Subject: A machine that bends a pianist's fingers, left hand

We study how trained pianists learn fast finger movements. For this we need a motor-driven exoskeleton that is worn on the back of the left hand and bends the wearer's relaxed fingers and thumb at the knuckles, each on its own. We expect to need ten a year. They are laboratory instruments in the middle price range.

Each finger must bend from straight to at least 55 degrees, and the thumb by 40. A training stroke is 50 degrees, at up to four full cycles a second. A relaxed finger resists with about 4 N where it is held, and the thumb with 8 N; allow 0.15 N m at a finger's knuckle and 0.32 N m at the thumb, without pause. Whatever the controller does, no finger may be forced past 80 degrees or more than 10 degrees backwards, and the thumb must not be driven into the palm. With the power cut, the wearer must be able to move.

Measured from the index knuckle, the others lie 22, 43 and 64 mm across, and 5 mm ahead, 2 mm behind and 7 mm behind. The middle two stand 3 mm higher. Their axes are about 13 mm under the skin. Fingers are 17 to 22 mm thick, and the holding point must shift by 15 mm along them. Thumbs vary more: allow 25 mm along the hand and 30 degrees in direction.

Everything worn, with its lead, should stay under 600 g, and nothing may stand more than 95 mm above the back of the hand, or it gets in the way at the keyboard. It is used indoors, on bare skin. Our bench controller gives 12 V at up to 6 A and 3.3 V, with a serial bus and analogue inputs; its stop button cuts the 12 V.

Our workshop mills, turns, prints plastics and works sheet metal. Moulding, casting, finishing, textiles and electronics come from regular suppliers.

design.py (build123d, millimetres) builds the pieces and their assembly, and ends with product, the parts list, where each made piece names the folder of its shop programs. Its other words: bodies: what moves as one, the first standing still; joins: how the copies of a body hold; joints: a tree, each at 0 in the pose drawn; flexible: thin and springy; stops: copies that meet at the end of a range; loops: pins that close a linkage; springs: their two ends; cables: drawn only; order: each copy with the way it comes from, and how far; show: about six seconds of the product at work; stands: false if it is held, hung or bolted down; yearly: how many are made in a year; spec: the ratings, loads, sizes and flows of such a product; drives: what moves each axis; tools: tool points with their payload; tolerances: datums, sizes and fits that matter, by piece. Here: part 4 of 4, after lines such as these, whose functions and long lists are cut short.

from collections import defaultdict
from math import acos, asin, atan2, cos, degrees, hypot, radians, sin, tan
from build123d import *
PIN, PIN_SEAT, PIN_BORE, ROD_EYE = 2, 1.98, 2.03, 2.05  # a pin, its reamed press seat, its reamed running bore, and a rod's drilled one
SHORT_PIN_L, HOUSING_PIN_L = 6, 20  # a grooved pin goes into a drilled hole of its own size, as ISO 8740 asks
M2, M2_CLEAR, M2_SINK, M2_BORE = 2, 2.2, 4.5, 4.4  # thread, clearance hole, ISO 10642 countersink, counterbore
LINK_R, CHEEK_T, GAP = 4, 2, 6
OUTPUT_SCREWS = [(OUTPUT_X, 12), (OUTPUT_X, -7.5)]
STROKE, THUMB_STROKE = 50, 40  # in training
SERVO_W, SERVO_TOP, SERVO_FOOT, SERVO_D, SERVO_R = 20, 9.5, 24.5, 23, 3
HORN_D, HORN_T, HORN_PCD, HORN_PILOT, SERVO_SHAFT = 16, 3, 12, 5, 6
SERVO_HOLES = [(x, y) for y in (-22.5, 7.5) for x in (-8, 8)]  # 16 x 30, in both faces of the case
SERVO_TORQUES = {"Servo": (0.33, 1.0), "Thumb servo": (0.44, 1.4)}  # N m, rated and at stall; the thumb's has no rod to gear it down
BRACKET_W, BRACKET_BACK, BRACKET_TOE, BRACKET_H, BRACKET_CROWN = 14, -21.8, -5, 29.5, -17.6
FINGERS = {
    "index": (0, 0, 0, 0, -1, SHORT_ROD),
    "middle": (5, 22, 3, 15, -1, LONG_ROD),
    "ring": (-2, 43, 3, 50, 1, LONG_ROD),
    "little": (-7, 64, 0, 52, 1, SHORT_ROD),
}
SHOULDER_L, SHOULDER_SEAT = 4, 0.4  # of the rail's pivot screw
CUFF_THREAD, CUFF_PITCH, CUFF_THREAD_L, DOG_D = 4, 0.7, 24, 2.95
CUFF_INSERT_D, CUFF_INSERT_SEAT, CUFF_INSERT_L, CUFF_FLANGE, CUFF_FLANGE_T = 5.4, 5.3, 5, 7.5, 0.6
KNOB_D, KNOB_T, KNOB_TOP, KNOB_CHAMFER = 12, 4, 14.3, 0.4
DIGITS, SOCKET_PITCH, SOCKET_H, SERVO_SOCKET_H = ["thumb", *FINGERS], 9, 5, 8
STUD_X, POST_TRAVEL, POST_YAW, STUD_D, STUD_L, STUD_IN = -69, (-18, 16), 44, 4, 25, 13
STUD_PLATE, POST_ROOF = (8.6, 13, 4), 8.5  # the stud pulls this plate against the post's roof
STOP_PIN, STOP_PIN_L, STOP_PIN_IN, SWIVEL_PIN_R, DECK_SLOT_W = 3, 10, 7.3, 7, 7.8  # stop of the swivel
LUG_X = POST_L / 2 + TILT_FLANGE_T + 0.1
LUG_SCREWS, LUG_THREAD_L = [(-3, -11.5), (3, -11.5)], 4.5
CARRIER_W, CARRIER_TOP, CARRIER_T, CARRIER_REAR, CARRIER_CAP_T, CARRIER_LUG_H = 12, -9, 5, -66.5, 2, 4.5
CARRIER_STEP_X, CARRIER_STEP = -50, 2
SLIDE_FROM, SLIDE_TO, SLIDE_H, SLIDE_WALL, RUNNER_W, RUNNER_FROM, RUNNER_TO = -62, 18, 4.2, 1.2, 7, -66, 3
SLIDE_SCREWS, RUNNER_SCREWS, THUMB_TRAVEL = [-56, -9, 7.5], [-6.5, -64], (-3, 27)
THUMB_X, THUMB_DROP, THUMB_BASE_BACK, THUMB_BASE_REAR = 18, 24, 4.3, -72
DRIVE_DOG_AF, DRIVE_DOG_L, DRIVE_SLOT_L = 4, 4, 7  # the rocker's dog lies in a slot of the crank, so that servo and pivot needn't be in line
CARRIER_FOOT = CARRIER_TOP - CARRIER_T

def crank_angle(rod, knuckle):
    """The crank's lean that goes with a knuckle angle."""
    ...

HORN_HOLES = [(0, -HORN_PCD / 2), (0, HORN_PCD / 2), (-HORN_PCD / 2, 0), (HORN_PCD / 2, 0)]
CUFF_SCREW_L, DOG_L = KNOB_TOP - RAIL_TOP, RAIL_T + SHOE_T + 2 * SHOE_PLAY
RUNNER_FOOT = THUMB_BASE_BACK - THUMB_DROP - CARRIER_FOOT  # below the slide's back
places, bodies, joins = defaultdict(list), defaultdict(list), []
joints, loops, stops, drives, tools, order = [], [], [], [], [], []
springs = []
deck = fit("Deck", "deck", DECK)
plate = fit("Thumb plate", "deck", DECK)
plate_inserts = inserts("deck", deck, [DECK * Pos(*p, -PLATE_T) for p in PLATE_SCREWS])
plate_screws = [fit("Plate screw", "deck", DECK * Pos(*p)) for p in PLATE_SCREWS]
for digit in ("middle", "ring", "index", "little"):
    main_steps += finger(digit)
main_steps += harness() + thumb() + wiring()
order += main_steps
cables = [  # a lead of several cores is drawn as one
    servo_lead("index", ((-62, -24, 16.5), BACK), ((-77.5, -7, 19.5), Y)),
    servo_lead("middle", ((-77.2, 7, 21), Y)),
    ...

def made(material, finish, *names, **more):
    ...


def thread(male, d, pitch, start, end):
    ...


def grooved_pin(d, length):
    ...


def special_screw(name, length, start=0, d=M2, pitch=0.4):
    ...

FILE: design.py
def stroke(seconds, *bent):
    """A step of the training pattern: the digits named are bent, the others straight."""
    move = {name: round(crank_angle(rod, STROKE * (name in bent)) - crank_angle(rod, worn), 1) for name, (_, _, _, worn, _, rod) in FINGERS.items()}
    return {"move": {**move, "thumb": THUMB_STROKE * ("thumb" in bent)}, "seconds": seconds}


def tie_entry():
    return {"bought": "cable tie 2.5 x 100, nylon, 80 N", "material": "pa66", "finish": "black nylon", "grams": 0.2, "flexible": True}


def servo_pieces(unit, sold_as, material, grams):
    case_threads = [thread(False, M2, 0.4, (*p, z), (*p, z - 5)) for p in SERVO_HOLES for z in (-HORN_T, 5 - HORN_T - SERVO_D)]
    horn_threads = [thread(False, M2, 0.4, (*p, 0), (*p, 0.1 - HORN_T)) for p in HORN_HOLES]
    return {f"{unit} case": {"bought": sold_as, "material": material, "finish": "black plastic" if "pa6" in material else "black anodised aluminium", "grams": grams, "threads": case_threads},
            f"{unit} output": {"bought": sold_as, "material": "aluminium", "finish": "black anodised aluminium", "grams": 3, "threads": horn_threads}}


# At 12 V and 100 rpm a servo gives 1.15 N m an ampere less its losses, which are a fifth here.
SERVO = "bus servo 20 x 34 x 26, coreless motor, metal gears 210:1, magnetic encoder, 12 V, 1.1 A and 1.0 N m at stall, 100 rpm, 360 deg travel"
THUMB_SERVO = "bus servo 20 x 34 x 26 in an aluminium case, coreless motor, steel gears 320:1, magnetic encoder, 12 V, 1.5 A and 1.4 N m at stall, 100 rpm, 360 deg travel"
FORMING_SCREW = special_screw("countersunk thread-forming screw for plastics 2x10, cross recess", 10, start=1, pitch=-0.9)
SLIDE = "miniature ball slide 12 x 5.7 x 80, stroke 30, with end stops"
BLACK = "#262628 plastic"
CARRIER_THREADS = [*[thread(False, M2, 0.4, (x, -CARRIER_FOOT, 0), (x, -CARRIER_TOP + CARRIER_STEP * (x < CARRIER_STEP_X), 0)) for x in SLIDE_SCREWS],
                   *[thread(False, M2, 0.4, (LUG_X, -down, across), (LUG_X - LUG_THREAD_L, -down, across)) for across, down in LUG_SCREWS]]
OUTPUT_CHEEKS = ["Tapped cheek", "Output cheek"]
REAMED_TOGETHER = [OUTPUT_CHEEKS, *[[cheek, filler] for cheek in OUTPUT_CHEEKS for filler in ("Output block", "Thumb arm")]]

product = {
    "name": "Five-digit hand exoskeleton for passive finger training",
    "yearly": 10,
    "pieces": {
        **made("ASA", BLACK, "Deck", "Hand shell", "Cable cover", "End box", "Box lid", "Cradle", "Far cradle", "Crank",
               "Chain bracket", "Saddle", "Yoke", "Thumb post", "Thumb housing", "Thumb cap", "Thumb crank", "Thumb arm", "Clasp"),
        **made("aluminium 6061-T6", "anodised aluminium", "Upper cheek", "Long link", "Thumb link", "Output cheek", "Thumb cheek", "Finger rail", "Tilt lug", "Thumb plate", "Thumb bar"),
        **made("aluminium 6061-T6", "anodised aluminium", "Tapped cheek", threads=[thread(False, M2, 0.4, (*p, -CHEEK_T / 2), (*p, CHEEK_T / 2)) for p in OUTPUT_SCREWS]),
        **made("aluminium 6061-T6", "anodised aluminium", "Output block"),
        **made("aluminium 6061-T6", "black anodised aluminium", "Slide carrier", threads=CARRIER_THREADS),
        **made("aluminium 6061-T6", "aluminium", "Stud plate", threads=[thread(False, STUD_D, 0.7, (0, 0, 0), (0, 0, -STUD_PLATE[2]))]),
        **made("aluminium 5052-H32", "aluminium", "Sensor bracket"),
        **made("aluminium 6061-T6", "black anodised aluminium", "Cuff knob", threads=[thread(False, CUFF_THREAD, CUFF_PITCH, (0, 0, 0), (0, 0, -KNOB_T))]),
        **made("acetal (POM)", "#1c1c1e plastic", "Base link", "Long bar", "Short bar", "Short rod", "Long rod", "Thumb base", "Cuff shoe", "Bar bush"),
        **made("stainless steel 304", "stainless steel", "Strap tongue"),
        **made("stainless steel 303", "stainless steel", "Crank pin"),
        **made("aluminium 6061-T6", "anodised aluminium", "Cuff screw", threads=[thread(True, CUFF_THREAD, CUFF_PITCH, (0, 0, CUFF_SCREW_L), (0, 0, CUFF_SCREW_L - CUFF_THREAD_L))]),
        **made("phosphor bronze", "bronze", "Pivot bush"),
        **made("fabric", "#2e2e30 rubber", "Finger strap", "Thumb strap"),  # polyester webbing with a smooth coat
        **made("fabric", "black fabric", "Palm strap", "Palm pull strap", "Wrist strap", "Wrist pull strap", "Palm tail"),
        **made("foam", "black foam", "Hand pad", "Thumb liner"),
        **made("FR4", "green", "Sensor board", "Junction board", "Inlet board"),
        **servo_pieces("Servo", SERVO, "pa6, glass-filled", 22),
        **servo_pieces("Thumb servo", THUMB_SERVO, "aluminium", 33),
        "Servo plug": {"bought": "keyed plug, 3 poles, 3 A, crimped on the servo's lead", "material": "pa66", "finish": "black plastic", "grams": 0.2},
        "Slide channel": {"bought": SLIDE, "material": "aluminium", "finish": "aluminium", "grams": 6},
        "Slide runner": {"bought": SLIDE, "material": "aluminium", "finish": "aluminium", "grams": 6,
                         "threads": [thread(False, M2, 0.4, (THUMB_X + x, 0, RUNNER_FOOT), (THUMB_X + x, 0, -SLIDE_WALL - 0.7)) for x in RUNNER_SCREWS]},
        "Pivot pin": {"bought": "ISO2338 2x10"},
        "Tilt pin": {"bought": "ISO2338 3x32"},
        "Spread pin": {"bought": "hardened dowel pin 2 m6 x 6, steel, ISO 8734", "material": "bearing steel 100Cr6", "finish": "steel"},
        "Bracket pin": grooved_pin(PIN, BRACKET_W),
        "Clasp pin": {**grooved_pin(PIN, BRACKET_W), "bought": "grooved pin 2 x 14, grooved over half its length, stainless steel, ISO 8745"},
        "Short pin": grooved_pin(PIN, SHORT_PIN_L),
        "Housing pin": grooved_pin(PIN, HOUSING_PIN_L),
        "Stop pin": grooved_pin(STOP_PIN, STOP_PIN_L),
        # The M2 screws are bought with a nylon locking patch, which their standard names leave out
        "Cheek screw": special_screw("low pan head screw M2x10, cross recess", 10),
        "Horn screw": special_screw("low pan head screw M2x5, cross recess", 5),
        "Cap screw": special_screw("low pan head screw M2x16, cross recess", 16),
        "Link screw": special_screw("low pan head screw M2x4, cross recess", 4),
        "Servo screw": special_screw("countersunk screw M2x5, cross recess, ISO 7046", 5, start=1),
        "Saddle screw": FORMING_SCREW,
        "Hanger screw": FORMING_SCREW,
        "Rail screw": special_screw("slotted shoulder screw M2, shoulder 3 x 4", SHOULDER_L + 4, start=SHOULDER_L),
        "Lock screw": {"bought": "ISO4762 M2x8"},
        "Cross screw": {"bought": "ISO7045 M2x8"},
        "Cross nut": {"bought": "ISO4032 M2"},
        "Sensor screw": {"bought": "ISO7045 M2x3"},
        "Base screw": {"bought": "ISO7045 M2x10"},
        "Housing screw": {"bought": "ISO7045 M2x16"},
        "Deck screw": {"bought": "ISO4762 M2x6"},
        "Plate screw": {"bought": "ISO10642 M2x5"},
        "Tapping screw": {"bought": "TAPPING 2.2x6.5"},
        "Insert": {"bought": "INSERT M2x3"},
        "Long insert": {"bought": "INSERT M2x4"},
        "Cuff insert": {"bought": "flanged brass heat-set insert M4x5", "material": "brass", "finish": "brass",
                        "threads": [thread(False, CUFF_THREAD, CUFF_PITCH, (0, 0, CUFF_FLANGE_T), (0, 0, -CUFF_INSERT_L))]},
        "Stud": {"bought": "ROD M4x25"},
        "Washer": {"bought": "ISO7089 M4"},
        "Wing nut": {"bought": "DIN315 M4"},
        "E-clip": {"bought": "DIN6799 1.5"},
        "Cuff clip": {"bought": "DIN6799 1.9"},
        "Magnet": {"bought": "MAGNET 4x2"},  # magnetised across its diameter
        "Tilt bush": {"bought": "flanged plain bush 3 x 4.5 x 5, flange 7.5, plastic", "material": "filled pa6 with solid lubricant", "finish": "dark grey plastic", "grams": 0.09},
        "Spacer": {"bought": "round spacer M2 x 6, bore 2.2, outside 4, aluminium", "material": "aluminium", "finish": "aluminium"},
        "Tapped spacer": {"bought": "round spacer M2 x 6, tapped through, outside 4, aluminium", "material": "aluminium", "finish": "aluminium",
                          "threads": [thread(False, M2, 0.4, (0, 0, 0), (0, 0, GAP))]},
        "Drive dog": {"bought": "hexagon standoff M2 x 4, tapped through, 4 across flats, brass", "material": "brass", "finish": "brass",
                      "threads": [thread(False, M2, 0.4, (0, 0, 0), (0, 0, DRIVE_DOG_L))]},
        "Rivet": {"bought": "RIVET 3x2", "material": "brass", "finish": "brass"},
        "Buckle": {"bought": "cam buckle for 10 mm webbing, acetal", "material": "acetal", "finish": "black plastic"},
        "Clasp spring": {"bought": "torsion spring, wire 0.8, coil 4.4, 5.5 turns, wound up 25 deg as fitted", "material": "stainless spring steel 301", "finish": "stainless steel", "flexible": True},
        "Harness tie": tie_entry(),
        "Box tie": tie_entry(),
        "Trunk tie": tie_entry(),
        "Thumb tie": tie_entry(),
    },
    "bodies": dict(bodies),
    "joins": joins,
    "joints": joints,
    "loops": loops,
    "stops": stops,
    "springs": springs,
    "cables": cables,
    "drives": drives,
    "tools": tools,
    "order": order,
    "stands": False,
    "tolerances": {"together": REAMED_TOGETHER},
    "show": [stroke(0.6), *[stroke(0.4, *digits) for digits in [("index", "ring"), ("middle", "little")] * 3], stroke(0.5, "thumb"),
             *[stroke(0.3, name) for name in FINGERS], stroke(0.6, *DIGITS), {"move": dict.fromkeys(DIGITS, 0), "seconds": 0.7}],
    "spec": {
        "grams": 540,
        "volts": 12,
        "watts": 71,
        "work": [{"drive": name, "by": "motor", "out": f"{name} link", "travel": 47, "newtons": newton_mm, "rated": round(1000 * SERVO_TORQUES[unit][0])}
                 for name, (newton_mm, unit) in zip(DIGITS, [(320, "Thumb servo"), *[(150, "Servo")] * 4])],
    },
}
